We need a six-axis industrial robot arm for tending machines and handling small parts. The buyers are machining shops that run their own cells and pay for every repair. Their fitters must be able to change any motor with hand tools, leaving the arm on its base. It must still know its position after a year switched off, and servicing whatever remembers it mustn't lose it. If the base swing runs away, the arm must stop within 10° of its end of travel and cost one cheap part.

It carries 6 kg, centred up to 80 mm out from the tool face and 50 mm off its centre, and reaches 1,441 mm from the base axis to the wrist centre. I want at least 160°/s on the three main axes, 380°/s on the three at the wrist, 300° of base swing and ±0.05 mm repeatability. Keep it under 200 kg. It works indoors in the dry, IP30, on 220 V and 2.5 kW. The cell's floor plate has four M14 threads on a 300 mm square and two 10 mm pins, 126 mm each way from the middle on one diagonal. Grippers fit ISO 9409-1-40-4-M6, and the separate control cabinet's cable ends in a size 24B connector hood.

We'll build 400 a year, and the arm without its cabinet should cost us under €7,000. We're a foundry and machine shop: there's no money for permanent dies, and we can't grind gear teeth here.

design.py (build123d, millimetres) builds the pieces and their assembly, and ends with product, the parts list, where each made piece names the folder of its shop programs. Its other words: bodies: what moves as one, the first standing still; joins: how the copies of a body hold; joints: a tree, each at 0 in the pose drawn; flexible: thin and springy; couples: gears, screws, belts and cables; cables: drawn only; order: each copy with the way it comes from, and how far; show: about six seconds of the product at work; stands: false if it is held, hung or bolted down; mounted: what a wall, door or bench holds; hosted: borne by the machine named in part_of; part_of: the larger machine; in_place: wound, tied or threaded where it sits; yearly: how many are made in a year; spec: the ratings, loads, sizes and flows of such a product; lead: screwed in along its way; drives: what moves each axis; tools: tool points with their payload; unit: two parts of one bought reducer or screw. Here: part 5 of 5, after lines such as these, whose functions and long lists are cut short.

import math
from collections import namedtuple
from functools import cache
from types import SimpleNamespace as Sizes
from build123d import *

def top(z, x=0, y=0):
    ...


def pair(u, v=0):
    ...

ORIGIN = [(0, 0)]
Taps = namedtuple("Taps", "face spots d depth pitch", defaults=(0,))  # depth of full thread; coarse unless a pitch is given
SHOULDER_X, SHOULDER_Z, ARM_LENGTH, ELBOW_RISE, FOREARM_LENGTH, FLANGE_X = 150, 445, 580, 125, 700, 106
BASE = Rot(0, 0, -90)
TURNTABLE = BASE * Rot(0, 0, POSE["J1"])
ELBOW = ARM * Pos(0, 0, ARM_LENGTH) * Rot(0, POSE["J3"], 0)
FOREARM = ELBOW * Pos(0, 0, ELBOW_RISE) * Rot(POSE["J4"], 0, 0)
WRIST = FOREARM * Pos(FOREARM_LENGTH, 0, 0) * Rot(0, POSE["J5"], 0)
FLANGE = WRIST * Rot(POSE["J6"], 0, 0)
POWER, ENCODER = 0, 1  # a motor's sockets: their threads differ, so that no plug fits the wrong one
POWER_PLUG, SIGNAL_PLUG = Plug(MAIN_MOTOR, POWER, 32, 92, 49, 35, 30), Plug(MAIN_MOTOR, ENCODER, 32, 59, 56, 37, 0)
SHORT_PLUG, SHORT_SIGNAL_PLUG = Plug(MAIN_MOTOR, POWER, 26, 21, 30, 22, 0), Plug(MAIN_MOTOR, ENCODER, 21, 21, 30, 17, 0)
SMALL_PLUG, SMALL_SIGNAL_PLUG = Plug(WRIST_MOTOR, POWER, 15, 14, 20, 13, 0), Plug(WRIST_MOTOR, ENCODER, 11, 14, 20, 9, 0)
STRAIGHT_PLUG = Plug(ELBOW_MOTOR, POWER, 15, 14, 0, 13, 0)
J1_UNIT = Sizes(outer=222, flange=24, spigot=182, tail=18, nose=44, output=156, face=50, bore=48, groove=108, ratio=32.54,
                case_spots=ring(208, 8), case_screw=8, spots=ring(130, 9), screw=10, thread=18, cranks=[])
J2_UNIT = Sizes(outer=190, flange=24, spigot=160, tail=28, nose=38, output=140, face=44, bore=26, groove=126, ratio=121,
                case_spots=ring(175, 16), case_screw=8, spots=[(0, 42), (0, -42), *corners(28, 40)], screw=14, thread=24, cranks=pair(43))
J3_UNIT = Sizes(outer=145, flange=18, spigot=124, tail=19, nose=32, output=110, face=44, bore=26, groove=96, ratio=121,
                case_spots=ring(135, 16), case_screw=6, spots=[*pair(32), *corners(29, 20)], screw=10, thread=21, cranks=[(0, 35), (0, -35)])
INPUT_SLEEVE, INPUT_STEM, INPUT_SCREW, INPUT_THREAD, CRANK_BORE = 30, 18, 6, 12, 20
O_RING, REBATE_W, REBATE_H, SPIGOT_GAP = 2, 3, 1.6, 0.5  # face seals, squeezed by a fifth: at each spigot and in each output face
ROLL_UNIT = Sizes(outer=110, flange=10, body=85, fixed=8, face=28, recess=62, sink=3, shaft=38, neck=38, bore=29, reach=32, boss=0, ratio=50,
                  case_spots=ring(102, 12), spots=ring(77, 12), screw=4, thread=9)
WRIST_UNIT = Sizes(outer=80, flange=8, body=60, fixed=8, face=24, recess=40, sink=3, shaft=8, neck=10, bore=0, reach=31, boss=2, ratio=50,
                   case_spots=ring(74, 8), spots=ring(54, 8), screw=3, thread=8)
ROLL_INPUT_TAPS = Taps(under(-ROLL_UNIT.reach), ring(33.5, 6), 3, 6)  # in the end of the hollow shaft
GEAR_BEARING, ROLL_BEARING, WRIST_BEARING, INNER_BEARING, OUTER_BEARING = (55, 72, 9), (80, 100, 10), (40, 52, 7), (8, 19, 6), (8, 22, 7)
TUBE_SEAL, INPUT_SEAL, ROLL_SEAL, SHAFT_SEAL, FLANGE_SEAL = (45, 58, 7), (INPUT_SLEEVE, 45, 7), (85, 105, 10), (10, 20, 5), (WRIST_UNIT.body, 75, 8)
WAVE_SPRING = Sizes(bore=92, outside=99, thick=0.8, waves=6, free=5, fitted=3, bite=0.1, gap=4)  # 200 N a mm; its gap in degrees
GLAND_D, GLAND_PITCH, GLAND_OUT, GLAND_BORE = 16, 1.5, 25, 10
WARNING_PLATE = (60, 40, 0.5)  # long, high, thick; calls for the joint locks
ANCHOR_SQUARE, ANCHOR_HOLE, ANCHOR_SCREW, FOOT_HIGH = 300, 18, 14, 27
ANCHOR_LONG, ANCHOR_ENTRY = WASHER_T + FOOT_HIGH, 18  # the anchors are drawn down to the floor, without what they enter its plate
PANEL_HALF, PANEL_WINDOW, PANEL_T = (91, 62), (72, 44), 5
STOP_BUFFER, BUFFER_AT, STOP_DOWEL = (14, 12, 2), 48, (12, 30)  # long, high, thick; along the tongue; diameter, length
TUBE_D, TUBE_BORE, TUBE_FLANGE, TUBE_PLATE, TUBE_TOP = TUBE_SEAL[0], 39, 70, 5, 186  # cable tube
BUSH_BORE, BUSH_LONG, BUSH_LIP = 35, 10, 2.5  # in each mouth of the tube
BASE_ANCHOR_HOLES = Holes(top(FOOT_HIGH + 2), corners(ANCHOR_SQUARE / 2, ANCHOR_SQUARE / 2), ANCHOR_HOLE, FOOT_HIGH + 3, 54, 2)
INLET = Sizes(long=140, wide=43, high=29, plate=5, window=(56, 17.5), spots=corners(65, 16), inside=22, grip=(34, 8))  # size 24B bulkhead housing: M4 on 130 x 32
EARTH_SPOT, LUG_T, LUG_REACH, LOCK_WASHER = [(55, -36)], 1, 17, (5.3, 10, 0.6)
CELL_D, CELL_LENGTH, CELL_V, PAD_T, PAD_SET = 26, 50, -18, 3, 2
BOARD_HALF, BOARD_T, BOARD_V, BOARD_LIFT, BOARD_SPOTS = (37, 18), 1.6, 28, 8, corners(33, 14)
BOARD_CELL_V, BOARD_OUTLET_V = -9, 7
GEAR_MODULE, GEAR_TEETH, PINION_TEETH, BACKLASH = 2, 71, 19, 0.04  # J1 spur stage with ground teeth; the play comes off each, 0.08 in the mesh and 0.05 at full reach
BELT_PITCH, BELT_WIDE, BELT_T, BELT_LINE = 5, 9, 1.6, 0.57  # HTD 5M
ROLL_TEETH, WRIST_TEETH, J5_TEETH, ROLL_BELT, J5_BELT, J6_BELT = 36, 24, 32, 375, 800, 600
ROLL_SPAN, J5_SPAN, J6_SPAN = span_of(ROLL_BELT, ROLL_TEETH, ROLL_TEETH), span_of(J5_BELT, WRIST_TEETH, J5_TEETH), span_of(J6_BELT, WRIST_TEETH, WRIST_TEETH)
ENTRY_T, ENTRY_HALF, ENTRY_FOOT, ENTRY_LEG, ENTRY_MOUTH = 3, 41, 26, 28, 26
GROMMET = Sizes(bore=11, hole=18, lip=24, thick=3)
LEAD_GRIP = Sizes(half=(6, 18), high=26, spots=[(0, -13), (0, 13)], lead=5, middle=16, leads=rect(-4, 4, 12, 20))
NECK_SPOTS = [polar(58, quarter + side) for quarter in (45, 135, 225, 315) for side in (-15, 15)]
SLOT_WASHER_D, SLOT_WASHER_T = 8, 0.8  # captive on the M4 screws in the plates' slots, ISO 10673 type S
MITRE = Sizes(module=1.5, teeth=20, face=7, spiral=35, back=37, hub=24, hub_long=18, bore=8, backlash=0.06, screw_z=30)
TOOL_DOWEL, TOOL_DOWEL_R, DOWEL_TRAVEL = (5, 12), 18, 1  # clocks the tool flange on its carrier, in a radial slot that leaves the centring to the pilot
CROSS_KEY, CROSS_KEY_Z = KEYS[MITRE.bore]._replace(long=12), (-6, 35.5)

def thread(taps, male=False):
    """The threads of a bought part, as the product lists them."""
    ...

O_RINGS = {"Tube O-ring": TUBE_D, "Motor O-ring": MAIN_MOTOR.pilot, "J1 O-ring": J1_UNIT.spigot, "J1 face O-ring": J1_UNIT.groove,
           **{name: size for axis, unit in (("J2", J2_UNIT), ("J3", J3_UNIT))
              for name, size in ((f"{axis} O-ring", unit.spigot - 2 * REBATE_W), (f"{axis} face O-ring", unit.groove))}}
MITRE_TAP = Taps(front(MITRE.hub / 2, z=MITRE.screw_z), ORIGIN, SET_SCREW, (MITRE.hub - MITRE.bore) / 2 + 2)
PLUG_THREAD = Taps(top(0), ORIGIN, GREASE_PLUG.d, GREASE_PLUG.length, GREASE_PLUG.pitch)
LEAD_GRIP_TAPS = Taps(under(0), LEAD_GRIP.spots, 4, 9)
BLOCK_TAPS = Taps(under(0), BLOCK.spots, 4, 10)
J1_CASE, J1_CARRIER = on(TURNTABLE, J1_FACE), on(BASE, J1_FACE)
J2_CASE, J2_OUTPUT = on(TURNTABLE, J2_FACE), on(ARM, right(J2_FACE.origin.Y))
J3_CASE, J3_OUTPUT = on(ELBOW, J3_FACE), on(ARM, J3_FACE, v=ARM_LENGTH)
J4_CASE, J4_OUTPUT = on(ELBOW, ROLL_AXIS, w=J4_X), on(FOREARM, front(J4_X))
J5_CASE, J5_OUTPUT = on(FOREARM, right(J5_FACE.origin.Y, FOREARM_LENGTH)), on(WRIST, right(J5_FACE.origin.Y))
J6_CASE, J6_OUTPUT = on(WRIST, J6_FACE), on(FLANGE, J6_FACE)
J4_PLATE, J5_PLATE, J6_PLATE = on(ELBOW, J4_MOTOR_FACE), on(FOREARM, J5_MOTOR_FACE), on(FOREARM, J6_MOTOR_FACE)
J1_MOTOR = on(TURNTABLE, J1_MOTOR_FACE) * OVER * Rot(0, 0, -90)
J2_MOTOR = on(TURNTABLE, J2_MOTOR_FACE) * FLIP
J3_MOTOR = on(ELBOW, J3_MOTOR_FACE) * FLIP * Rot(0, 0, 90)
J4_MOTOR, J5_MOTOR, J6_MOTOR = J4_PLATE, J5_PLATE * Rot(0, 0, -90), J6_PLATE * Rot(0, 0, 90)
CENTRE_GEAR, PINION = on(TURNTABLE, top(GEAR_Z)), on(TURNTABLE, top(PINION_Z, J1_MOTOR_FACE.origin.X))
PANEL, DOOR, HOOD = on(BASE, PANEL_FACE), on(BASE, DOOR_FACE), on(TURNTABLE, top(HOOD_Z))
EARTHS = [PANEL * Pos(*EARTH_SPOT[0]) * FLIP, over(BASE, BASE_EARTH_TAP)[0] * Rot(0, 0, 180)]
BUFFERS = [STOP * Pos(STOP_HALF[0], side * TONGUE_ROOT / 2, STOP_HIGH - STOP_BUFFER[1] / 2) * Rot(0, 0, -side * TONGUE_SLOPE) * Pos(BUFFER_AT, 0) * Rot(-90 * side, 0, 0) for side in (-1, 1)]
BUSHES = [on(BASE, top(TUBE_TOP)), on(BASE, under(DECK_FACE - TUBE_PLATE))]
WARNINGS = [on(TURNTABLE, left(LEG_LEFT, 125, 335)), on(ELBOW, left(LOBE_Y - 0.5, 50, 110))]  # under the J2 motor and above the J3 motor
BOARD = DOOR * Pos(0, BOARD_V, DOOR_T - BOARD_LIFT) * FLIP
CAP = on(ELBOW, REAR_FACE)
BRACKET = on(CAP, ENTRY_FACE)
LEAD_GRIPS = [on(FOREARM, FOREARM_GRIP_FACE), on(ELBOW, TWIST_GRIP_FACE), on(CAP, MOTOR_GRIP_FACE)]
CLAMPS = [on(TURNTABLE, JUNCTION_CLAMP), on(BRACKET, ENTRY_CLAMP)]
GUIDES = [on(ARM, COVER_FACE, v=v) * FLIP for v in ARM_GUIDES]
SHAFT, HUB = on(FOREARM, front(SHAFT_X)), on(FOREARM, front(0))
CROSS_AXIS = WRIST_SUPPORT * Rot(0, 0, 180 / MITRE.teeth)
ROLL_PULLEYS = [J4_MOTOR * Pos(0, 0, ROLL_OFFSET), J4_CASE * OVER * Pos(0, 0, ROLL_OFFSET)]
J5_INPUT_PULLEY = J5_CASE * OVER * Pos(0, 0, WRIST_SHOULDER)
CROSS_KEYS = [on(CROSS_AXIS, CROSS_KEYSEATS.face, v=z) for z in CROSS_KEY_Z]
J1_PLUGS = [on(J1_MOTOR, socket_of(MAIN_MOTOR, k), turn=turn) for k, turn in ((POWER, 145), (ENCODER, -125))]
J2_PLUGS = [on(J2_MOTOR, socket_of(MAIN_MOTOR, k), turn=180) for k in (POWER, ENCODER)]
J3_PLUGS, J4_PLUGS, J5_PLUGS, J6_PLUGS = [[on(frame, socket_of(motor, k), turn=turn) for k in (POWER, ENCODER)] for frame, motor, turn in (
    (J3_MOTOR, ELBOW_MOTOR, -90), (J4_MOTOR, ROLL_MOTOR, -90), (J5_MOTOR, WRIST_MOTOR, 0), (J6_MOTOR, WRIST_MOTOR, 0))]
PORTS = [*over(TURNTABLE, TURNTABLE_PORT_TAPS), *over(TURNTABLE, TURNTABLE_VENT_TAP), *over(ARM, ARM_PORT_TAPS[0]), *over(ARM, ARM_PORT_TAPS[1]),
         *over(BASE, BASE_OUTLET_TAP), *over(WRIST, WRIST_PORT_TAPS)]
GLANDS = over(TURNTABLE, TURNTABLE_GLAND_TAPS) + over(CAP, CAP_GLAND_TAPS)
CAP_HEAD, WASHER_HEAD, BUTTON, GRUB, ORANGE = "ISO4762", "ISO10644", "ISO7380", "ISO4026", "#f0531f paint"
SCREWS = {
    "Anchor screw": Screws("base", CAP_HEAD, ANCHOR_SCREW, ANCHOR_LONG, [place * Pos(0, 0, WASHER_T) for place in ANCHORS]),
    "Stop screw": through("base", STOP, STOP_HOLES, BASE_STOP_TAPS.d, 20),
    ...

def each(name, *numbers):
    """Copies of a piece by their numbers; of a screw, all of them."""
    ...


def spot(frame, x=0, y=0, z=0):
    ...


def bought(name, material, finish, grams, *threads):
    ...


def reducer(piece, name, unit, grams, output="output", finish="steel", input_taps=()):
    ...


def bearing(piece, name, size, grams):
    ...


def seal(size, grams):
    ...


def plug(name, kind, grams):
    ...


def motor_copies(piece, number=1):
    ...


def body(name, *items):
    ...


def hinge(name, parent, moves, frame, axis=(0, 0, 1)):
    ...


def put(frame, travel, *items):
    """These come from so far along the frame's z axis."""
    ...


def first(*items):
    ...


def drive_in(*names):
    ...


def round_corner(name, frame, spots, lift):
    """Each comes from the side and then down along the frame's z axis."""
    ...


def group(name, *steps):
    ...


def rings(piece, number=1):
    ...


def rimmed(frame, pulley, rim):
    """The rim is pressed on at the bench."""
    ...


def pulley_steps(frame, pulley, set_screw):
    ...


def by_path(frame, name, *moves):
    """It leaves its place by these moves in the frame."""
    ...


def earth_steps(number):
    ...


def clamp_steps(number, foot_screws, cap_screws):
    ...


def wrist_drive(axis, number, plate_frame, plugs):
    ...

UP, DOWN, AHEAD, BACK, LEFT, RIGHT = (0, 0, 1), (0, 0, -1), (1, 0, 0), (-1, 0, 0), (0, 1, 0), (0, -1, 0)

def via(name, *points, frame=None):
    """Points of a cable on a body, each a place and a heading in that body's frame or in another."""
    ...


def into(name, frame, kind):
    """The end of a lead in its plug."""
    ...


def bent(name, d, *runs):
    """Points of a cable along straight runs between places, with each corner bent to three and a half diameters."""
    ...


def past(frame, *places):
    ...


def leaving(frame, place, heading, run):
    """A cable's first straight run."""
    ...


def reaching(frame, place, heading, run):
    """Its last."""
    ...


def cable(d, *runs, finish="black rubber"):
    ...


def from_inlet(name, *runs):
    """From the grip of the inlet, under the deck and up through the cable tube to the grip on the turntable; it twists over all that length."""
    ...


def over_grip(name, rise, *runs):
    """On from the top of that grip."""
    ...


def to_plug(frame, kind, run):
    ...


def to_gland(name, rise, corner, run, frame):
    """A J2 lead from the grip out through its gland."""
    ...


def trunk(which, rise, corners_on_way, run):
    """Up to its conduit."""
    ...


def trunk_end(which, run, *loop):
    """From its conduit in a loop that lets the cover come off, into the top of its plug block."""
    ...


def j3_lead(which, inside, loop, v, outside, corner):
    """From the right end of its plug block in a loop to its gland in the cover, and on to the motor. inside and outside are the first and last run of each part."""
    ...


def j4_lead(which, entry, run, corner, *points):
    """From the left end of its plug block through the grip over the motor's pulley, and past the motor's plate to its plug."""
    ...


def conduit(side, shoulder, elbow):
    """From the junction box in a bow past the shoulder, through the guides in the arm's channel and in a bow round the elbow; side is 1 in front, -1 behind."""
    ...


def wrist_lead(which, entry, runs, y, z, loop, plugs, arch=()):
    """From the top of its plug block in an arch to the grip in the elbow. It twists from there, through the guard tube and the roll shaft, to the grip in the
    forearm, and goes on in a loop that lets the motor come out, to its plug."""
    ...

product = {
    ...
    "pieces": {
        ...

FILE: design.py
        **reducer("J2 reducer", "cycloidal reducer RV-40E, ratio 121, 412 N m", J2_UNIT, (2900, 6400, 300), finish=ORANGE),
        **reducer("J3 reducer", "cycloidal reducer RV-20E, ratio 121, 167 N m", J3_UNIT, (1200, 3500, 180), finish=ORANGE),
        **reducer("J4 reducer", "strain wave reducer size 25, ratio 50, hollow shaft, with cross roller bearing", ROLL_UNIT, (560, 600, 280), input_taps=[ROLL_INPUT_TAPS]),
        **reducer("Wrist reducer", "strain wave reducer size 17, ratio 50, input shaft, with cross roller bearing", WRIST_UNIT, (270, 280, 100)),
        **bearing("Gear bearing", 6811, GEAR_BEARING, 83),
        **bearing("Roll bearing", 6816, ROLL_BEARING, 155),
        **bearing("Wrist bearing", 6808, WRIST_BEARING, 33),
        "Shaft bearing inner ring": {"bought": "BEARING 698"},
        "Shaft bearing outer ring": {"bought": "BEARING 698"},
        "Pulley bearing inner ring": {"bought": "BEARING 608"},
        "Pulley bearing outer ring": {"bought": "BEARING 608"},
        "Shaft seal": seal(SHAFT_SEAL, 2),
        "Tube seal": seal(TUBE_SEAL, 12),
        "Input seal": seal(INPUT_SEAL, 10),
        "Roll seal": seal(ROLL_SEAL, 45),
        "Roll bearing spring": {**bought(f"bearing preload wave spring {WAVE_SPRING.bore} x {WAVE_SPRING.outside} x {WAVE_SPRING.thick}, free height {WAVE_SPRING.free}, 400 N at {WAVE_SPRING.fitted}",
                                         "spring steel", "blackened steel", 7), "flexible": True},
        "Flange seal": seal(FLANGE_SEAL, 20),
        **{name: {"bought": f"ORING {size}x{O_RING}", "material": "rubber NBR"} for name, size in O_RINGS.items()},
        **{f"{axis} belt": bought(f"toothed belt HTD {long}-5M-{BELT_WIDE}", "rubber CR", "black rubber", round(long * 0.035)) for axis, long in (("J4", ROLL_BELT), ("J5", J5_BELT), ("J6", J6_BELT))},
        **{f"{piece} mitre gear": bought(f"spiral mitre gear module {MITRE.module}, {MITRE.teeth} teeth, {hand} hand, hardened and ground, bore {MITRE.bore} with keyway", "steel", "steel", 80, thread(MITRE_TAP))
           for piece, hand in (("Input", "right"), ("Shaft", "left"))},
        "Shaft key": bought(f"parallel key DIN 6885 A {CROSS_KEY.wide} x {CROSS_KEY.wide} x {CROSS_KEY.long}", "steel", "steel", 1),
        "Pinion washer": bought(f"washer DIN 440 M{INPUT_SCREW}", "steel", "zinc steel", 5),
        "Stop dowel": bought("hardened dowel pin ISO 8734 A {} m6 x {}".format(*STOP_DOWEL), "steel", "steel", 26),
        "Flange dowel": {"bought": "ISO2338 {}x{}".format(*TOOL_DOWEL)},
        "Stop buffer": bought("self-adhesive buffer pad {} x {} x {}, polyurethane 95 Shore A".format(*STOP_BUFFER), "polyurethane rubber", "black rubber", 0.4),
        "Warning plate": bought("self-adhesive warning plate {} x {} x {}, printed: fit the joint's lock before removing the J2 or J3 motor".format(*WARNING_PLATE), "aluminium", "#f7c600 paint", 3),
        "Tube bush": bought(f"push-in cable bush {BUSH_BORE} x {TUBE_BORE}", "PA6", "black plastic", 4),
        "Harness grip": bought("split cable clamp for six cables of 7 to 11", "PA6", "black plastic", 35),
        "Lead grip": bought(f"split cable clamp for four cables of {LEAD_GRIP.lead}", "PA6", "black plastic", 12, thread(LEAD_GRIP_TAPS)),
        "Grease plug": bought("screw plug DIN 908 M10x1 with seal", "steel", ORANGE, 6, thread(PLUG_THREAD, True)),
        "Cable gland": {"bought": f"GLAND M{GLAND_D}", "finish": "black plastic"},
        "Grommet": bought(f"cable grommet {GROMMET.bore} x {GROMMET.hole} x {ENTRY_T}", "rubber EPDM", "black rubber", 3),
        "Standoff": {"bought": f"STANDOFF M3x{BOARD_LIFT}"},
        "Backup cell": bought("lithium thionyl chloride primary cell ER26500 3.6 V 9 Ah with lead and plug", "steel", "blue plastic", 55),
        "Inlet connector": bought("heavy-duty connector size 24B, bulkhead housing with modular insert and grip frame, 400 V 20 A, keyed", "aluminium", "grey paint", 470),
        "Earth lug": bought("ring terminal M5 for 2.5 mm2", "copper", "tin", 2),
        "Earth washer": bought("serrated lock washer DIN 6798 A M5", "steel", "zinc steel", 0.3),
        "Cell pad": bought(f"self-adhesive foam pad {PAD_T} thick", "EPDM foam", "black rubber", 1),
        "Power block": bought("keyed multi-pole power plug block 24-way 250 V 13 A", "PA6", "black plastic", 45, thread(BLOCK_TAPS)),
        "Signal block": bought("keyed multi-pole signal plug block 24-way 50 V 2 A, screened", "PA6", "grey plastic", 35, thread(BLOCK_TAPS)),
        "J1 power plug": plug("keyed angled power and brake plug M22 250 V 25 A", SHORT_PLUG, 70),
        "J1 encoder plug": plug("keyed angled encoder plug M17 7-pole", SHORT_SIGNAL_PLUG, 45),
        "J2 power plug": plug("keyed angled power and brake plug 250 V 25 A with terminal hood", POWER_PLUG, 260),
        "J2 encoder plug": plug("keyed angled encoder plug 7-pole", SIGNAL_PLUG, 160),
        "Angled plug": plug("keyed angled power and brake plug M12 250 V 12 A", SMALL_PLUG, 16),
        "Straight plug": plug("keyed straight power and brake plug M12 250 V 12 A", STRAIGHT_PLUG, 12),
        "Encoder plug": plug("keyed angled encoder plug M8 6-pole", SMALL_SIGNAL_PLUG, 9),
        **{name: {"bought": f"{kind.standard} M{kind.d}x{kind.length}", "finish": kind.finish} for name, kind in SCREWS.items() if name != "Anchor screw" and kind.standard != WASHER_HEAD},
        **{name: bought(f"socket cap screw M{kind.d}x{kind.length} with captive plain washer, ISO 10644", "steel", kind.finish, 2.4,
                        thread(Taps(top(-SLOT_WASHER_T), ORIGIN, kind.d, kind.length - SLOT_WASHER_T), True)) for name, kind in SCREWS.items() if kind.standard == WASHER_HEAD},
        "Anchor screw": {**bought(f"anchor screw M{ANCHOR_SCREW} x {ANCHOR_LONG + ANCHOR_ENTRY} with socket head, class 10.9", "steel", "blackened steel", 90,
                                  thread(Taps(top(0), ORIGIN, ANCHOR_SCREW, ANCHOR_LONG), True)), "hosted": True},
    },
    "bodies": {
        "base": body("base", "Base", "J1 reducer carrier", "Cable tube"),
        "turntable": body("turntable", "Turntable", "J1 reducer case", "J1 O-ring", "Motor O-ring", "Gear bearing outer ring", "Tube seal", motor_copies("Main motor"), motor_copies("Main motor", 2),
                          "J1 power plug", "J1 encoder plug", "J2 power plug", "J2 encoder plug", "Harness grip", "Motor hood", "Hatch", "Junction cover", "Clamp foot-1", "Clamp cap-1", "Warning plate-1",
                          each("Cable gland", 1, 2), each("Grease plug", 1, 2, 3), "J2 reducer case", "J2 O-ring", "Input seal-1"),
        "J1 input": body("J1 input", "J1 reducer input", "Centre gear", "Gear bearing inner ring"),
        "J1 rotor": body("J1 rotor", "Main motor rotor-1", "Pinion", "Pinion washer"),
        "J2 rotor": body("J2 rotor", "Main motor rotor-2", "J2 reducer input"),
        "arm": body("arm", "Upper arm", "Arm cover", "J2 reducer output", "J3 reducer output", "J2 face O-ring", "J3 face O-ring",
                    each("Conduit guide", 1, 2), each("Grease plug", 4, 5, 6)),
        "elbow": body("elbow", "Elbow housing", "J3 reducer case", "J3 O-ring", "Input seal-2", motor_copies("J3 motor"), motor_copies("J4 motor"), "Straight plug", "Angled plug-1", each("Encoder plug", 1, 2),
                      "Roll motor plate", "J4 belt", "J4 reducer case", "Roll bearing outer ring", "Roll bearing spring", "Roll seal", "Elbow lid", "Elbow cover",
                      "Harness plate", "Power block", "Signal block", each("Lead grip", 2, 3), "Conduit bracket", each("Grommet", 1, 2), "Clamp foot-2", "Clamp cap-2", "Warning plate-2", each("Cable gland", 3, 4)),
        "J3 rotor": body("J3 rotor", "J3 motor rotor", "J3 reducer input"),
        "J4 rotor": body("J4 rotor", "J4 motor rotor", "Roll motor pulley", "Roll pulley rim"),
        "J4 input": body("J4 input", "J4 reducer input", "Roll input pulley"),
        "forearm": body("forearm", "Forearm", "J4 reducer output", "Guard tube", "Roll shaft", "Roll hub", "Roll bearing inner ring", each("Forearm cover", 1, 2),
                        motor_copies("Wrist motor"), motor_copies("Wrist motor", 2), each("Angled plug", 2, 3), each("Encoder plug", 3, 4), "Lead grip", each("Wrist motor plate", 1, 2),
                        "J5 belt", "J6 belt", "Wrist reducer case-1", "Wrist bearing outer ring", "Bearing holder"),
        "J5 rotor": body("J5 rotor", "Wrist motor rotor-1", "Wrist pulley-1", "Wrist pulley rim-1"),
        "J5 input": body("J5 input", "Wrist reducer input-1", "J5 pulley", "J5 pulley rim"),
        "J6 rotor": body("J6 rotor", "Wrist motor rotor-2", "Wrist pulley-2", "Wrist pulley rim-2"),
        "wrist": body("wrist", "Wrist body", "Wrist reducer output-1", "Trunnion", "Wrist bearing inner ring", "Bearing retainer", "Shaft bearing outer ring", "Pulley bearing outer ring",
                      "Shaft seal", each("Grease plug", 8, 9), "Wrist reducer case-2", "J6 housing", "Flange seal", "Seal ring"),
        "J6 shaft": body("J6 shaft", "Cross shaft", "Shaft bearing inner ring", "Pulley bearing inner ring", each("Shaft spacer", 1, 2), each("Shaft key", 1, 2),
                         "Shaft mitre gear", "Wrist pulley-3", "Wrist pulley rim-3"),
        "J6 input": body("J6 input", "Wrist reducer input-2", "Mitre spacer", "Input mitre gear"),
        "flange": body("flange", "Tool flange", "Flange carrier", "Flange dowel", "Wrist reducer output-2"),
    },
    "joins": [[one, other, "press"] for one, other in (
        ("Gear bearing inner ring-1", "Centre gear-1"), ("Roll bearing inner ring-1", "Roll hub-1"), ("Wrist bearing inner ring-1", "Trunnion-1"),
        ("Shaft bearing inner ring-1", "Cross shaft-1"), ("Pulley bearing inner ring-1", "Cross shaft-1"), ("Shaft seal-1", "Trunnion-1"),
        ("Tube seal-1", "Turntable-1"), ("Input seal-1", "Turntable-1"), ("Input seal-2", "Elbow housing-1"), ("Roll seal-1", "Elbow housing-1"), ("Flange seal-1", "J6 housing-1"),
        ("Roll pulley rim-1", "Roll motor pulley-1"), ("J5 pulley rim-1", "J5 pulley-1"), ("Flange dowel-1", "Flange carrier-1"),
        *[(f"Wrist pulley rim-{k}", f"Wrist pulley-{k}") for k in (1, 2, 3)], *[(f"Standoff-{k}", "Battery door-1") for k in range(1, 5)],
        *[(f"{piece}-{k}", f"{seat}-1") for piece, seat in (("Stop dowel", "Base"), ("Tube bush", "Cable tube"), ("Shaft key", "Cross shaft")) for k in (1, 2)])]
    + [[one, other, "glue"] for one, other in (("Cell pad-1", "Battery strap-1"), ("Stop buffer-1", "J1 stop-1"), ("Stop buffer-2", "J1 stop-1"),
                                                 ("Warning plate-1", "Turntable-1"), ("Warning plate-2", "Elbow housing-1"))],

    "joints": [
        hinge("J1", "base", "turntable", J1_CARRIER, DOWN),
        hinge("J2", "turntable", "arm", J2_CASE, DOWN),
        hinge("J3", "arm", "elbow", J3_CASE, DOWN),
        hinge("J4", "elbow", "forearm", J4_CASE),
        hinge("J5", "forearm", "wrist", WRIST, LEFT),
        hinge("J6", "wrist", "flange", J6_CASE),
        hinge("J1 input", "turntable", "J1 input", CENTRE_GEAR),
        hinge("J1 rotor", "turntable", "J1 rotor", J1_MOTOR, DOWN),
        hinge("J2 rotor", "turntable", "J2 rotor", J2_MOTOR, DOWN),
        hinge("J3 rotor", "elbow", "J3 rotor", J3_MOTOR, DOWN),
        hinge("J4 input", "elbow", "J4 input", J4_CASE),
        hinge("J4 rotor", "elbow", "J4 rotor", J4_MOTOR, DOWN),
        hinge("J5 input", "forearm", "J5 input", J5_CASE, DOWN),
        hinge("J5 rotor", "forearm", "J5 rotor", J5_MOTOR),
        hinge("J6 input", "wrist", "J6 input", J6_CASE),
        hinge("J6 shaft", "wrist", "J6 shaft", CROSS_AXIS),
        hinge("J6 rotor", "forearm", "J6 rotor", J6_MOTOR),
    ],
    # The J6 belt passes the J5 axis, so the J6 rotor also turns once with each turn of J5, which the controller takes out; its couple gives J6 alone
    "couples": [
        {"follows": "J1 input", "drive": "J1", "ratio": -J1_UNIT.ratio, "between": ["J1 reducer input-1", "J1 reducer carrier-1"], "unit": True},
        {"follows": "J1 rotor", "drive": "J1 input", "ratio": -GEAR_TEETH / PINION_TEETH, "between": ["Pinion-1", "Centre gear-1"]},
        {"follows": "J2 rotor", "drive": "J2", "ratio": J2_UNIT.ratio, "between": ["J2 reducer input-1", "J2 reducer output-1"], "unit": True},
        {"follows": "J3 rotor", "drive": "J3", "ratio": -J3_UNIT.ratio, "between": ["J3 reducer input-1", "J3 reducer output-1"], "unit": True},
        {"follows": "J4 input", "drive": "J4", "ratio": -ROLL_UNIT.ratio, "between": ["J4 reducer input-1", "J4 reducer output-1"], "unit": True},
        {"follows": "J4 rotor", "drive": "J4 input", "between": ["Roll motor pulley-1", "Roll input pulley-1"], "belt": "J4 belt-1"},
        {"follows": "J5 input", "drive": "J5", "ratio": -WRIST_UNIT.ratio, "between": ["Wrist reducer input-1", "Wrist reducer output-1"], "unit": True},
        {"follows": "J5 rotor", "drive": "J5 input", "between": ["Wrist pulley-1", "J5 pulley-1"], "belt": "J5 belt-1"},
        {"follows": "J6 input", "drive": "J6", "ratio": -WRIST_UNIT.ratio, "between": ["Wrist reducer input-2", "Wrist reducer output-2"], "unit": True},
        {"follows": "J6 shaft", "drive": "J6 input", "ratio": -1, "between": ["Shaft mitre gear-1", "Input mitre gear-1"]},
        {"follows": "J6 rotor", "drive": "J6 shaft", "between": ["Wrist pulley-2", "Wrist pulley-3"], "belt": "J6 belt-1"},
    ],
    # At top speed the motors turn at 4,070, 3,590, 4,050, 3,580, 4,780 and 5,020 rpm, for short moves. J2 and J3 are rated by their reducers, J1 at 0.8 and
    # J5 and J6 at 0.7 of motor times ratio, J4 at 0.85 of what the 0.56 N m drag of its sealed reducer leaves. Stretched out with its payload the robot asks
    # about 400 N m of J2, and has over 600 left to speed up; the controller eases the ramps near full reach, to keep the mean torque under the rating.
    "drives": [
        {"joint": "J1", "by": ["Main motor stator-1", "Main motor rotor-1"], "rated": 465, "peak": 1225, "speed": 201, "brake": True},
        {"joint": "J2", "by": ["Main motor stator-2", "Main motor rotor-2"], "rated": 412, "peak": 1029, "speed": 178, "brake": True},
        {"joint": "J3", "by": ["J3 motor stator-1", "J3 motor rotor-1"], "rated": 167, "peak": 412, "speed": 201, "brake": True},
        {"joint": "J4", "by": ["J4 motor stator-1", "J4 motor rotor-1"], "rated": 30, "peak": 67, "speed": 430, "brake": True},
        {"joint": "J5", "by": ["Wrist motor stator-1", "Wrist motor rotor-1"], "rated": 14.9, "peak": 33, "speed": 430, "brake": True},
        {"joint": "J6", "by": ["Wrist motor stator-2", "Wrist motor rotor-2"], "rated": 11, "peak": 33, "speed": 602, "brake": True, "with": "J5"},
    ],
    "tools": [{"on": "Tool flange-1", "at": spot(FLANGE, FLANGE_X), "payload_kg": 6}],
    # Electrics. The cabinet holds the six servo drivers, the brake outputs and the stop circuit, which drops the drives' contactor and the brakes.
    #   Motor rail: 3 x 220 V from the drivers; peak 20 A on J1 and J2, 12 A on J3, 9 A on J4, 3 A on J5 and J6.
    #   Brake rail: 24 V, 3 A in all, one output an axis, on two cores of each power lead.
    #   Encoder rail: 5 V, 1 A in all, from the drivers, with one RS-485 pair an axis.
    #   Backup rail: 3.6 V, 0.3 mA, from the two cells through the battery board, joined to the encoder leads at the inlet.
    #   J1 and J2 have a power lead (4 x 1 + 2 x 0.25 mm2, for 6 A rated) and an encoder lead each, from the inlet to their plugs.
    #   J3 to J6 share a power trunk, which runs in the rear conduit to the power block on the elbow's harness plate, and a signal trunk, in the front one to the signal block.
    #   From each block a plugged lead goes to the socket of its kind on each motor. Power and encoder plugs differ in size, so that none fits the wrong socket.
    #   Protective earth: from the inlet to a lug on a bare spot of the panel and to one on the base's machined deck, and in every power lead to its motor and
    #   the casting under it. The upper arm holds nothing live: the trunks pass it sheathed and in their conduits.
    #   All are robot cables, good for 540 degrees of twist a metre: J1 asks 370 between its two grips, J4 asks 500 between its two. They are pulled in with their contacts crimped on, and then get their housings.
    #   Service loops: the J1 motor lifts 200 with its power plug on, and a hand in the junction box draws the lead back; its encoder plug stands clear above the hood's land.
    #   The elbow cover comes 110 off once the two J3 plugs are undone at the motor, and no other lead hangs on it. The battery door comes 200 out with the cells connected.
    "cables": [
        from_inlet("J1 power", over_grip("J1 power", 43, past(TURNTABLE, (9, -59, 251), (14, -157, 254), (-63, -155, 262), (-55, -92, 271)), to_plug(J1_PLUGS[POWER], SHORT_PLUG, 26))),
        from_inlet("J1 encoder", over_grip("J1 encoder", 20, past(TURNTABLE, (-14, -6, 262)), to_plug(J1_PLUGS[ENCODER], SHORT_SIGNAL_PLUG, 19))),
        from_inlet("J2 power", to_gland("J2 power", 12, (18, 14, 239), 22, GLANDS[0]),
              via("turntable", ((24, 141, 304), (0.15, 0, 1)), ((56, 106, 500), (0.15, -0.05, 1)), ((78, 106, 576), (0.55, 0, 0.85))), into("turntable", J2_PLUGS[POWER], POWER_PLUG)),
        from_inlet("J2 encoder", to_gland("J2 encoder", 13, (30, 13, 236), 20, GLANDS[1]),
              via("turntable", ((28, 152, 280), (0.2, 0.1, 1)), ((74, 198, 500), (0.1, 0.08, 1)), ((85, 202, 547), (0.5, 0, 0.85))), into("turntable", J2_PLUGS[ENCODER], SIGNAL_PLUG)),
        trunk(POWER, 41, [(-14, -70, 242), (-6, -147, 219)], 26),
        trunk(ENCODER, 38, [(17, -70, 238), (28, -133, 217)], 25),
        # Each conduit is clamped at the junction box and at the elbow only, and slides through the arm's two guides, so that its bows share their length.
        # It bends on 100 or more with J2 from -70 to 120 and J3 from -70 to 80, on about 70 at the ends of the ranges, and the front one on about 55 at J2 150,
        # which is still 5 diameters of its trunk. The conduits are of polyurethane, for flexing. They are corrugated, and drawn smooth
        conduit(1, [((142, -166, 345), (0.7, -0.4, 0.55)), ((178, -216, 432), (-0.2, -0.25, 0.95)), ((19, -207, 87), (-0.15, 0.3, 0.95))],
                [((-12, -184, 470), (-0.6, -0.1, 0.8)), ((-53, -200, 558), (-0.15, -0.15, 1)), ((-58, -203, 66), (-0.05, 0.2, 1)), ((-66, -163, 141), (-0.2, 0.75, 0.65))]),
        conduit(-1, [((114, -186, 342), (0.8, -0.35, 0.5)), ((149, -211, 429), (-0.2, -0.05, 0.95)), ((-8, -195, 89), (-0.15, 0.25, 0.95))],
                [((-26, -214, 475), (-0.35, -0.25, 0.9)), ((-71, -223, 571), (-0.3, 0.15, 0.95)), ((-97, -191, 71), (-0.05, 0.25, 0.95)), ((-90, -160, 169), (0.2, 0.5, 0.85))]),
        trunk_end(POWER, 26, (1, 52, 59), (-92, 66, 69), (-122, 4, 77)),
        trunk_end(ENCODER, 112, (-112, 22, 44), (-100, -33, 67)),
        j3_lead(POWER, (15, 32), [(15, -63, 21), (10, -85, 69), (-54, -68, 66)], -6, (23, 19), (-111, 88, -12)),
        j3_lead(ENCODER, (42, 29), [(25, -93, 48), (-49, -59, 69)], 0, (25, 28), (-102, 103, -13)),
        j4_lead(POWER, (-4, 10), 9, (-111, -21, 20), ((-20, ROLL_SPAN, 169), AHEAD)),
        j4_lead(ENCODER, (0, 18), 18, (-122, -35, 17), ((-20, 109, 169), AHEAD), ((62, 109, 169), AHEAD)),
        wrist_lead(POWER, (5, 7), (42, 21), -4, -4, [((325, -42, -20), DOWN), ((343, -44, -39), AHEAD), ((380, -28, -43), (0.8, 0.6, 0)), ((402, 5, -42), LEFT), ((385, 22, -41), BACK), ((356, 19, -40), BACK)],
                   J5_PLUGS, [(-22, -11, 73)]),
        wrist_lead(ENCODER, (24, 0), (39, 16), 4, -4, [((326, -21, -14), (0.3, 0.7, -0.6)), ((348, -9, -29), AHEAD), ((390, -9, -29), AHEAD), ((406, -25, -29), RIGHT), ((390, -41, -29), BACK), ((352, -36, -36), BACK)], J5_PLUGS),
        wrist_lead(POWER, (2, -5), (41, 19), -4, 4, [((325, -42, 20), UP), ((342, -44, 36), AHEAD), ((455, -45, 36), AHEAD), ((472, -29, 38), LEFT), ((455, -14, 39), (-1, -0.15, 0))], J6_PLUGS),
        wrist_lead(ENCODER, (9, 0), (35, 17), 4, 4, [((326, -20, 16), (0.15, 0.7, 0.7)), ((350, 10, 37), (0.8, 0.55, 0.1)), ((406, 36, 39), AHEAD)], J6_PLUGS),
        *[cable(1.5, via("base", ((u * 1.6, CELL_V + CELL_LENGTH / 2, -12), LEFT), ((u * 2.05, 16, -21.5), DOWN), ((u * 1.55, 18, -27.5), (-u / 14, 0.3, 0)),
                         ((u, BOARD_V + BOARD_CELL_V, -20), UP), ((u, BOARD_V + BOARD_CELL_V, -16), UP), frame=DOOR), finish="red plastic") for u, _ in pair(CELL_D / 2)],
        cable(3, bent("base", 3, leaving(BOARD, (0, BOARD_OUTLET_V, 10), UP, 24), past(BASE, (-207, 19, 115), (-207, -58, 115), (-233, -58, 114)),
                      reaching(PANEL, (-45, 12, PANEL_T - INLET.inside), UP, 57)), finish="red plastic"),
        cable(3, via("base", ((30, -12, PANEL_T - INLET.inside), DOWN), ((23, -25, -32), (-0.4, -0.9, 0)), ((18, -40, -18), (0.1, -0.1, 1)), frame=PANEL), via("base", ((LUG_REACH, 0, 2.5), BACK), frame=EARTHS[0]), finish="green plastic"),
        cable(3, via("base", ((40, -12, PANEL_T - INLET.inside), DOWN), frame=PANEL), via("base", ((-175, -49, 40), (1, 0, -0.1))), via("base", ((LUG_REACH, 0, 2.5), BACK), frame=EARTHS[1]), finish="green plastic"),
    ],
    # A belt is an endless one. With its motor slid toward slack it is hooked over the motor's pulley and slipped over the other; a spring balance then pulls the plate
    # to the belt's tension (140 N on J4, 60 N on J5 and J6), and the plate's screws are tightened. The order calls that wound
    "order": [
        first("Base"),
        put(BASE, 16, each("Stop dowel", 1, 2)), group("stop", first("J1 stop"), *[put(place, 5, f"Stop buffer-{k}") for k, place in enumerate(BUFFERS, 1)]),
        put(BASE, 20, "@stop"), *drive_in("Stop screw"), put(PORTS[6], 12, "Grease plug-7"), *earth_steps(2),
        group("J1 gearing", first("J1 reducer case", "J1 reducer carrier", "J1 reducer input"), put(BASE, 10, "Centre gear"), *drive_in("Centre gear screw"),
              put(BASE, 15, rings("Gear bearing")), put(BASE, 50, "J1 O-ring")),
        group("turntable", first("Turntable"), put(BASE, -70, "Tube seal"), put(BASE, -70, "@J1 gearing"), *drive_in("J1 case screw", "Stop dog"), put(BASE, -10, "J1 face O-ring")),
        put(BASE, 110, "@turntable"), *drive_in("J1 carrier screw"),
        group("cable tube", first("Cable tube"), put(BASE, 145, "Tube O-ring"), *[put(place, 12, f"Tube bush-{k}") for k, place in enumerate(BUSHES, 1)]),
        put(BASE, -190, "@cable tube"), *drive_in("Tube screw"), by_path(TURNTABLE, "Harness grip", (0, 0, 20), (-10, 0, 0), (0, 0, 130)), *drive_in("Harness grip screw"),
        group("J1 drive", first(motor_copies("Main motor"), "Main motor rotor-1"), put(J1_MOTOR, 40, "Pinion"), put(J1_MOTOR, 5, "Pinion washer"), *drive_in("Pinion end screw", "Pinion set screw"),
              put(J1_PLUGS[POWER], 12, "J1 power plug")),
        put(BASE, 130, "Motor O-ring"), put(BASE, 170, "@J1 drive"), *drive_in("J1 motor screw"), put(J1_PLUGS[ENCODER], 12, "J1 encoder plug"),
        put(BASE, 10, each("Grease plug", 1, 2, 3)), put(GLANDS[0], 10, each("Cable gland", 1, 2)), *drive_in("Ledge screw", "Blanking screw", "Eye blanking screw"),
        put(BASE, 70, "Motor hood"), *drive_in("Hood screw"), put(J2_CASE, 10, "Hatch"), *drive_in("Hatch screw"),
        group("J2 gearing", first("J2 reducer case", "J2 reducer output"), put(J2_CASE, -10, "J2 O-ring"), put(J2_CASE, 10, "J2 face O-ring")),
        put(J2_CASE, 35, "@J2 gearing"), *drive_in("J2 case screw"), put(J2_CASE, -20, "Input seal-1"),
        group("J2 drive", first(motor_copies("Main motor", 2), "Main motor rotor-2"), put(J2_MOTOR, 45, "J2 reducer input"), *drive_in("J2 input screw")),
        put(J2_MOTOR, -140, "@J2 drive"), *drive_in("J2 motor screw"), put(BASE, 12, "J2 power plug", "J2 encoder plug"), put(WARNINGS[0], 10, "Warning plate-1"),
        put(J2_CASE, 20, "Upper arm"), *drive_in("J2 output screw"),
        group("J3 gearing", first("J3 reducer case", "J3 reducer output"), put(J3_CASE, -10, "J3 O-ring"), put(J3_CASE, 10, "J3 face O-ring")),
        group("elbow", first("Elbow housing"), put(J3_CASE, 60, "@J3 gearing"), *drive_in("J3 case screw"), put(J3_CASE, -20, "Input seal-2"),
              put(J4_CASE, 45, "Roll bearing spring"), put(J4_CASE, 40, rings("Roll bearing")), put(J4_CASE, 30, "Roll seal"),
              put(J4_CASE, 40, "Roll hub")),  # a sleeve through the bulkhead backs the inner ring while the hub is pressed in
        put(J3_CASE, -20, "@elbow"), *drive_in("J3 output screw"), put(J3_CASE, 10, each("Grease plug", 4, 5, 6)),
        group("J3 drive", first(motor_copies("J3 motor"), "J3 motor rotor"), put(J3_MOTOR, 35, "J3 reducer input"), *drive_in("J3 input screw")),
        put(J3_MOTOR, -100, "@J3 drive"), *drive_in("J3 motor screw"), put(J3_PLUGS[POWER], 8, "Straight plug", "Encoder plug-1"), put(WARNINGS[1], 10, "Warning plate-2"),
        group("J4 gearing", first("J4 reducer case", "J4 reducer output", "J4 reducer input"), put(J4_CASE, 70, "Guard tube"), put(J4_CASE, 10, "Roll shaft"), *drive_in("J4 output screw"),
              put(ROLL_PULLEYS[1], 30, "Roll input pulley"), *drive_in("J4 pulley screw")),
        put(J4_CASE, -220, "@J4 gearing"), *drive_in("J4 case screw", "Hub screw"),
        rimmed(J4_PLATE, "Roll motor pulley", "Roll pulley rim"),
        group("J4 drive", first(motor_copies("J4 motor"), "J4 motor rotor"), put(J4_PLATE, 35, "Roll motor plate"), *drive_in("J4 motor screw"), put(J4_PLUGS[POWER], 8, "Angled plug-1", "Encoder plug-2"),
              *pulley_steps(J4_PLATE, "Roll motor pulley", "J4 motor set screw")),
        put(J4_PLATE, 190, "@J4 drive"), {"put": ["J4 belt-1"], "in_place": "wound"}, *drive_in("J4 plate screw"),
        put(J4_CASE, 10, "Forearm"), *round_corner("Neck screw", HUB, NECK_SPOTS, 42),
        by_path(FOREARM, "Lead grip", (0, 1, 0), (55, 0, 0), (0, 130, 0)), *drive_in("Lead grip screw"),
        put(J6_CASE, 120, "Wrist body"), put(PORTS[7], 10, each("Grease plug", 8, 9)), rimmed(J5_INPUT_PULLEY, "J5 pulley", "J5 pulley rim"),
        group("J5 gearing", first("Wrist reducer case-1", "Wrist reducer output-1", "Wrist reducer input-1"), *pulley_steps(J5_INPUT_PULLEY, "J5 pulley", "J5 input set screw")),
        put(J5_CASE, -35, "@J5 gearing"), *drive_in("J5 case screw", "J5 output screw"),
        group("J6 gearing", first("Wrist reducer case-2", "Wrist reducer output-2", "Wrist reducer input-2"), put(J6_CASE, -25, "Mitre spacer"), put(J6_CASE, -15, "Input mitre gear"), *drive_in("Input mitre set screw")),
        put(J6_CASE, 50, "@J6 gearing"), *drive_in("J6 case screw"),
        group("J6 housing", first("J6 housing"), put(J6_CASE, 12, "Flange seal"), *drive_in("Housing grease screw", "Housing vent screw")),
        put(J6_CASE, 30, "@J6 housing"), *drive_in("Housing screw"), put(J6_CASE, 10, "Seal ring"), *drive_in("Seal ring screw"),
        group("carrier", first("Flange carrier"), put(J6_CASE, 10, "Flange dowel")), put(J6_CASE, 10, "@carrier"), *drive_in("Carrier screw"), put(J6_CASE, 10, "Tool flange"), *drive_in("Flange screw"),
        group("cross shaft", first("Cross shaft"), put(CROSS_AXIS, 32, rings("Pulley bearing"))),
        group("trunnion", first("Trunnion"), put(CROSS_AXIS, 15, "Shaft seal"), put(CROSS_AXIS, 45, "@cross shaft"), put(CROSS_AXIS, 34, rings("Wrist bearing")),
              put(CROSS_AXIS, 26, "Bearing retainer"), *drive_in("Retainer screw"), put(CROSS_AXIS, -30, rings("Shaft bearing")), put(CROSS_AXIS, -25, "Shaft spacer-1"),
              by_path(CROSS_AXIS, "Shaft key-1", (3, 0, 0), (0, 0, -20)), put(CROSS_AXIS, -22, "Shaft mitre gear"), *drive_in("Shaft mitre set screw"),
              put(CROSS_AXIS, 26, "Shaft spacer-2"), put(CROSS_KEYS[1], 5, "Shaft key-2")),
        {**by_path(CROSS_AXIS, "@trunnion", (0, 0, 5), (0, 0, 50)), "lead": -160, "at": spot(CROSS_AXIS)},  # the spiral teeth turn as they go into mesh
        *drive_in("Trunnion screw"), put(CROSS_AXIS, 40, "Bearing holder"), *drive_in("Holder screw"),
        rimmed(CROSS_AXIS, "Wrist pulley-3", "Wrist pulley rim-3"), *pulley_steps(CROSS_AXIS, "Wrist pulley-3", "J6 shaft set screw"),
        *wrist_drive("J5", 1, J5_PLATE, J5_PLUGS), *wrist_drive("J6", 2, J6_PLATE, J6_PLUGS),
        put(J6_PLATE, 35, "Forearm cover-1"), *drive_in("Right cover screw"), put(J5_PLATE, 35, "Forearm cover-2"), *drive_in("Left cover screw"),
        put(ELBOW, 10, "Elbow lid"), *drive_in("Elbow lid screw", "Cheek screw"),
        group("bracket", first("Conduit bracket"), put(BRACKET, 10, each("Grommet", 1, 2)), put(CLAMPS[1], 10, "Clamp foot-2"), *drive_in("Bracket clamp screw")),
        group("harness plate", first("Harness plate"), put(CAP, 10, "Power block", "Signal block", "Lead grip-3"), put(LEAD_GRIPS[1], 10, "Lead grip-2"),
              *drive_in("Block screw", "Motor grip screw", "Twist grip screw")),
        put(CAP, 30, "@harness plate"), *drive_in("Harness plate screw"),
        group("elbow cover", first("Elbow cover"), put(GLANDS[2], 10, each("Cable gland", 3, 4)),
              put(BRACKET, 10, "@bracket"), *drive_in("Bracket screw"), put(CLAMPS[1], 10, "Clamp cap-2"), *drive_in("Bracket cap screw")),
        put(CAP, 100, "@elbow cover"), *drive_in("Elbow cover screw"),
        group("arm cover", first("Arm cover"), put(GUIDES[0], 10, each("Conduit guide", 1, 2)), *drive_in("Guide screw")),
        put(GUIDES[0], -60, "@arm cover"), *drive_in("Arm cover screw"),
        group("junction cover", first("Junction cover"), *clamp_steps(1, "Junction clamp screw", "Junction cap screw")),
        put(J2_CASE, 55, "@junction cover"), *drive_in("Junction cover screw"),
        group("panel", first("Connector panel"), put(PANEL, 45, "Inlet connector"), *drive_in("Inlet screw"), *earth_steps(1)),
        put(PANEL, 45, "@panel"), *drive_in("Panel screw"),
        group("strap", first("Battery strap"), put(DOOR, 30, "Cell pad")),
        group("door", first("Battery door"), put(DOOR, 10, each("Standoff", 1, 2, 3, 4)), put(DOOR, -10, "Battery board"), *drive_in("Board screw"),
              put(DOOR, -10, "Backup cell-1"), put(DOOR, -30, "Backup cell-2"), put(DOOR, -30, "@strap"), *drive_in("Strap screw")),
        put(DOOR, 35, "@door"), *drive_in("Door screw"),
        *round_corner("Anchor washer", BASE, BASE_ANCHOR_HOLES.spots, 32), *round_corner("Anchor screw", BASE, BASE_ANCHOR_HOLES.spots, ANCHOR_LONG + 1),
    ],
    "show": [
        {"move": {"J1": 45, "J2": 70, "J3": 0, "J4": -10, "J5": 48, "J6": 90}, "seconds": 1.4},
        {"move": {"J2": 92, "J3": -8, "J5": 34}, "seconds": 0.7},
        {"move": {"J2": 50, "J3": -35, "J5": 103}, "seconds": 0.7},
        {"move": {"J1": -130, "J4": 80, "J5": -60, "J6": -270}, "seconds": 1.6},
        {"move": {"J2": 88, "J3": -2, "J4": -10, "J5": 32}, "seconds": 0.9},
        {"move": {"J1": 0, "J2": 0, "J3": 0, "J4": 0, "J5": 0, "J6": 0}, "seconds": 1.5},
    ],
    "stands": False,
    "mounted": each("Base"),
    "part_of": "robot cell",  # whose floor plate takes the anchor screws, and whose cabinet, stop circuit and fence it needs
    "spec": {"grams": 170000, "volts": 220, "watts": 2500, "ip": 30, "mates": [["Tool flange-1", "PCD 40"]]},
}
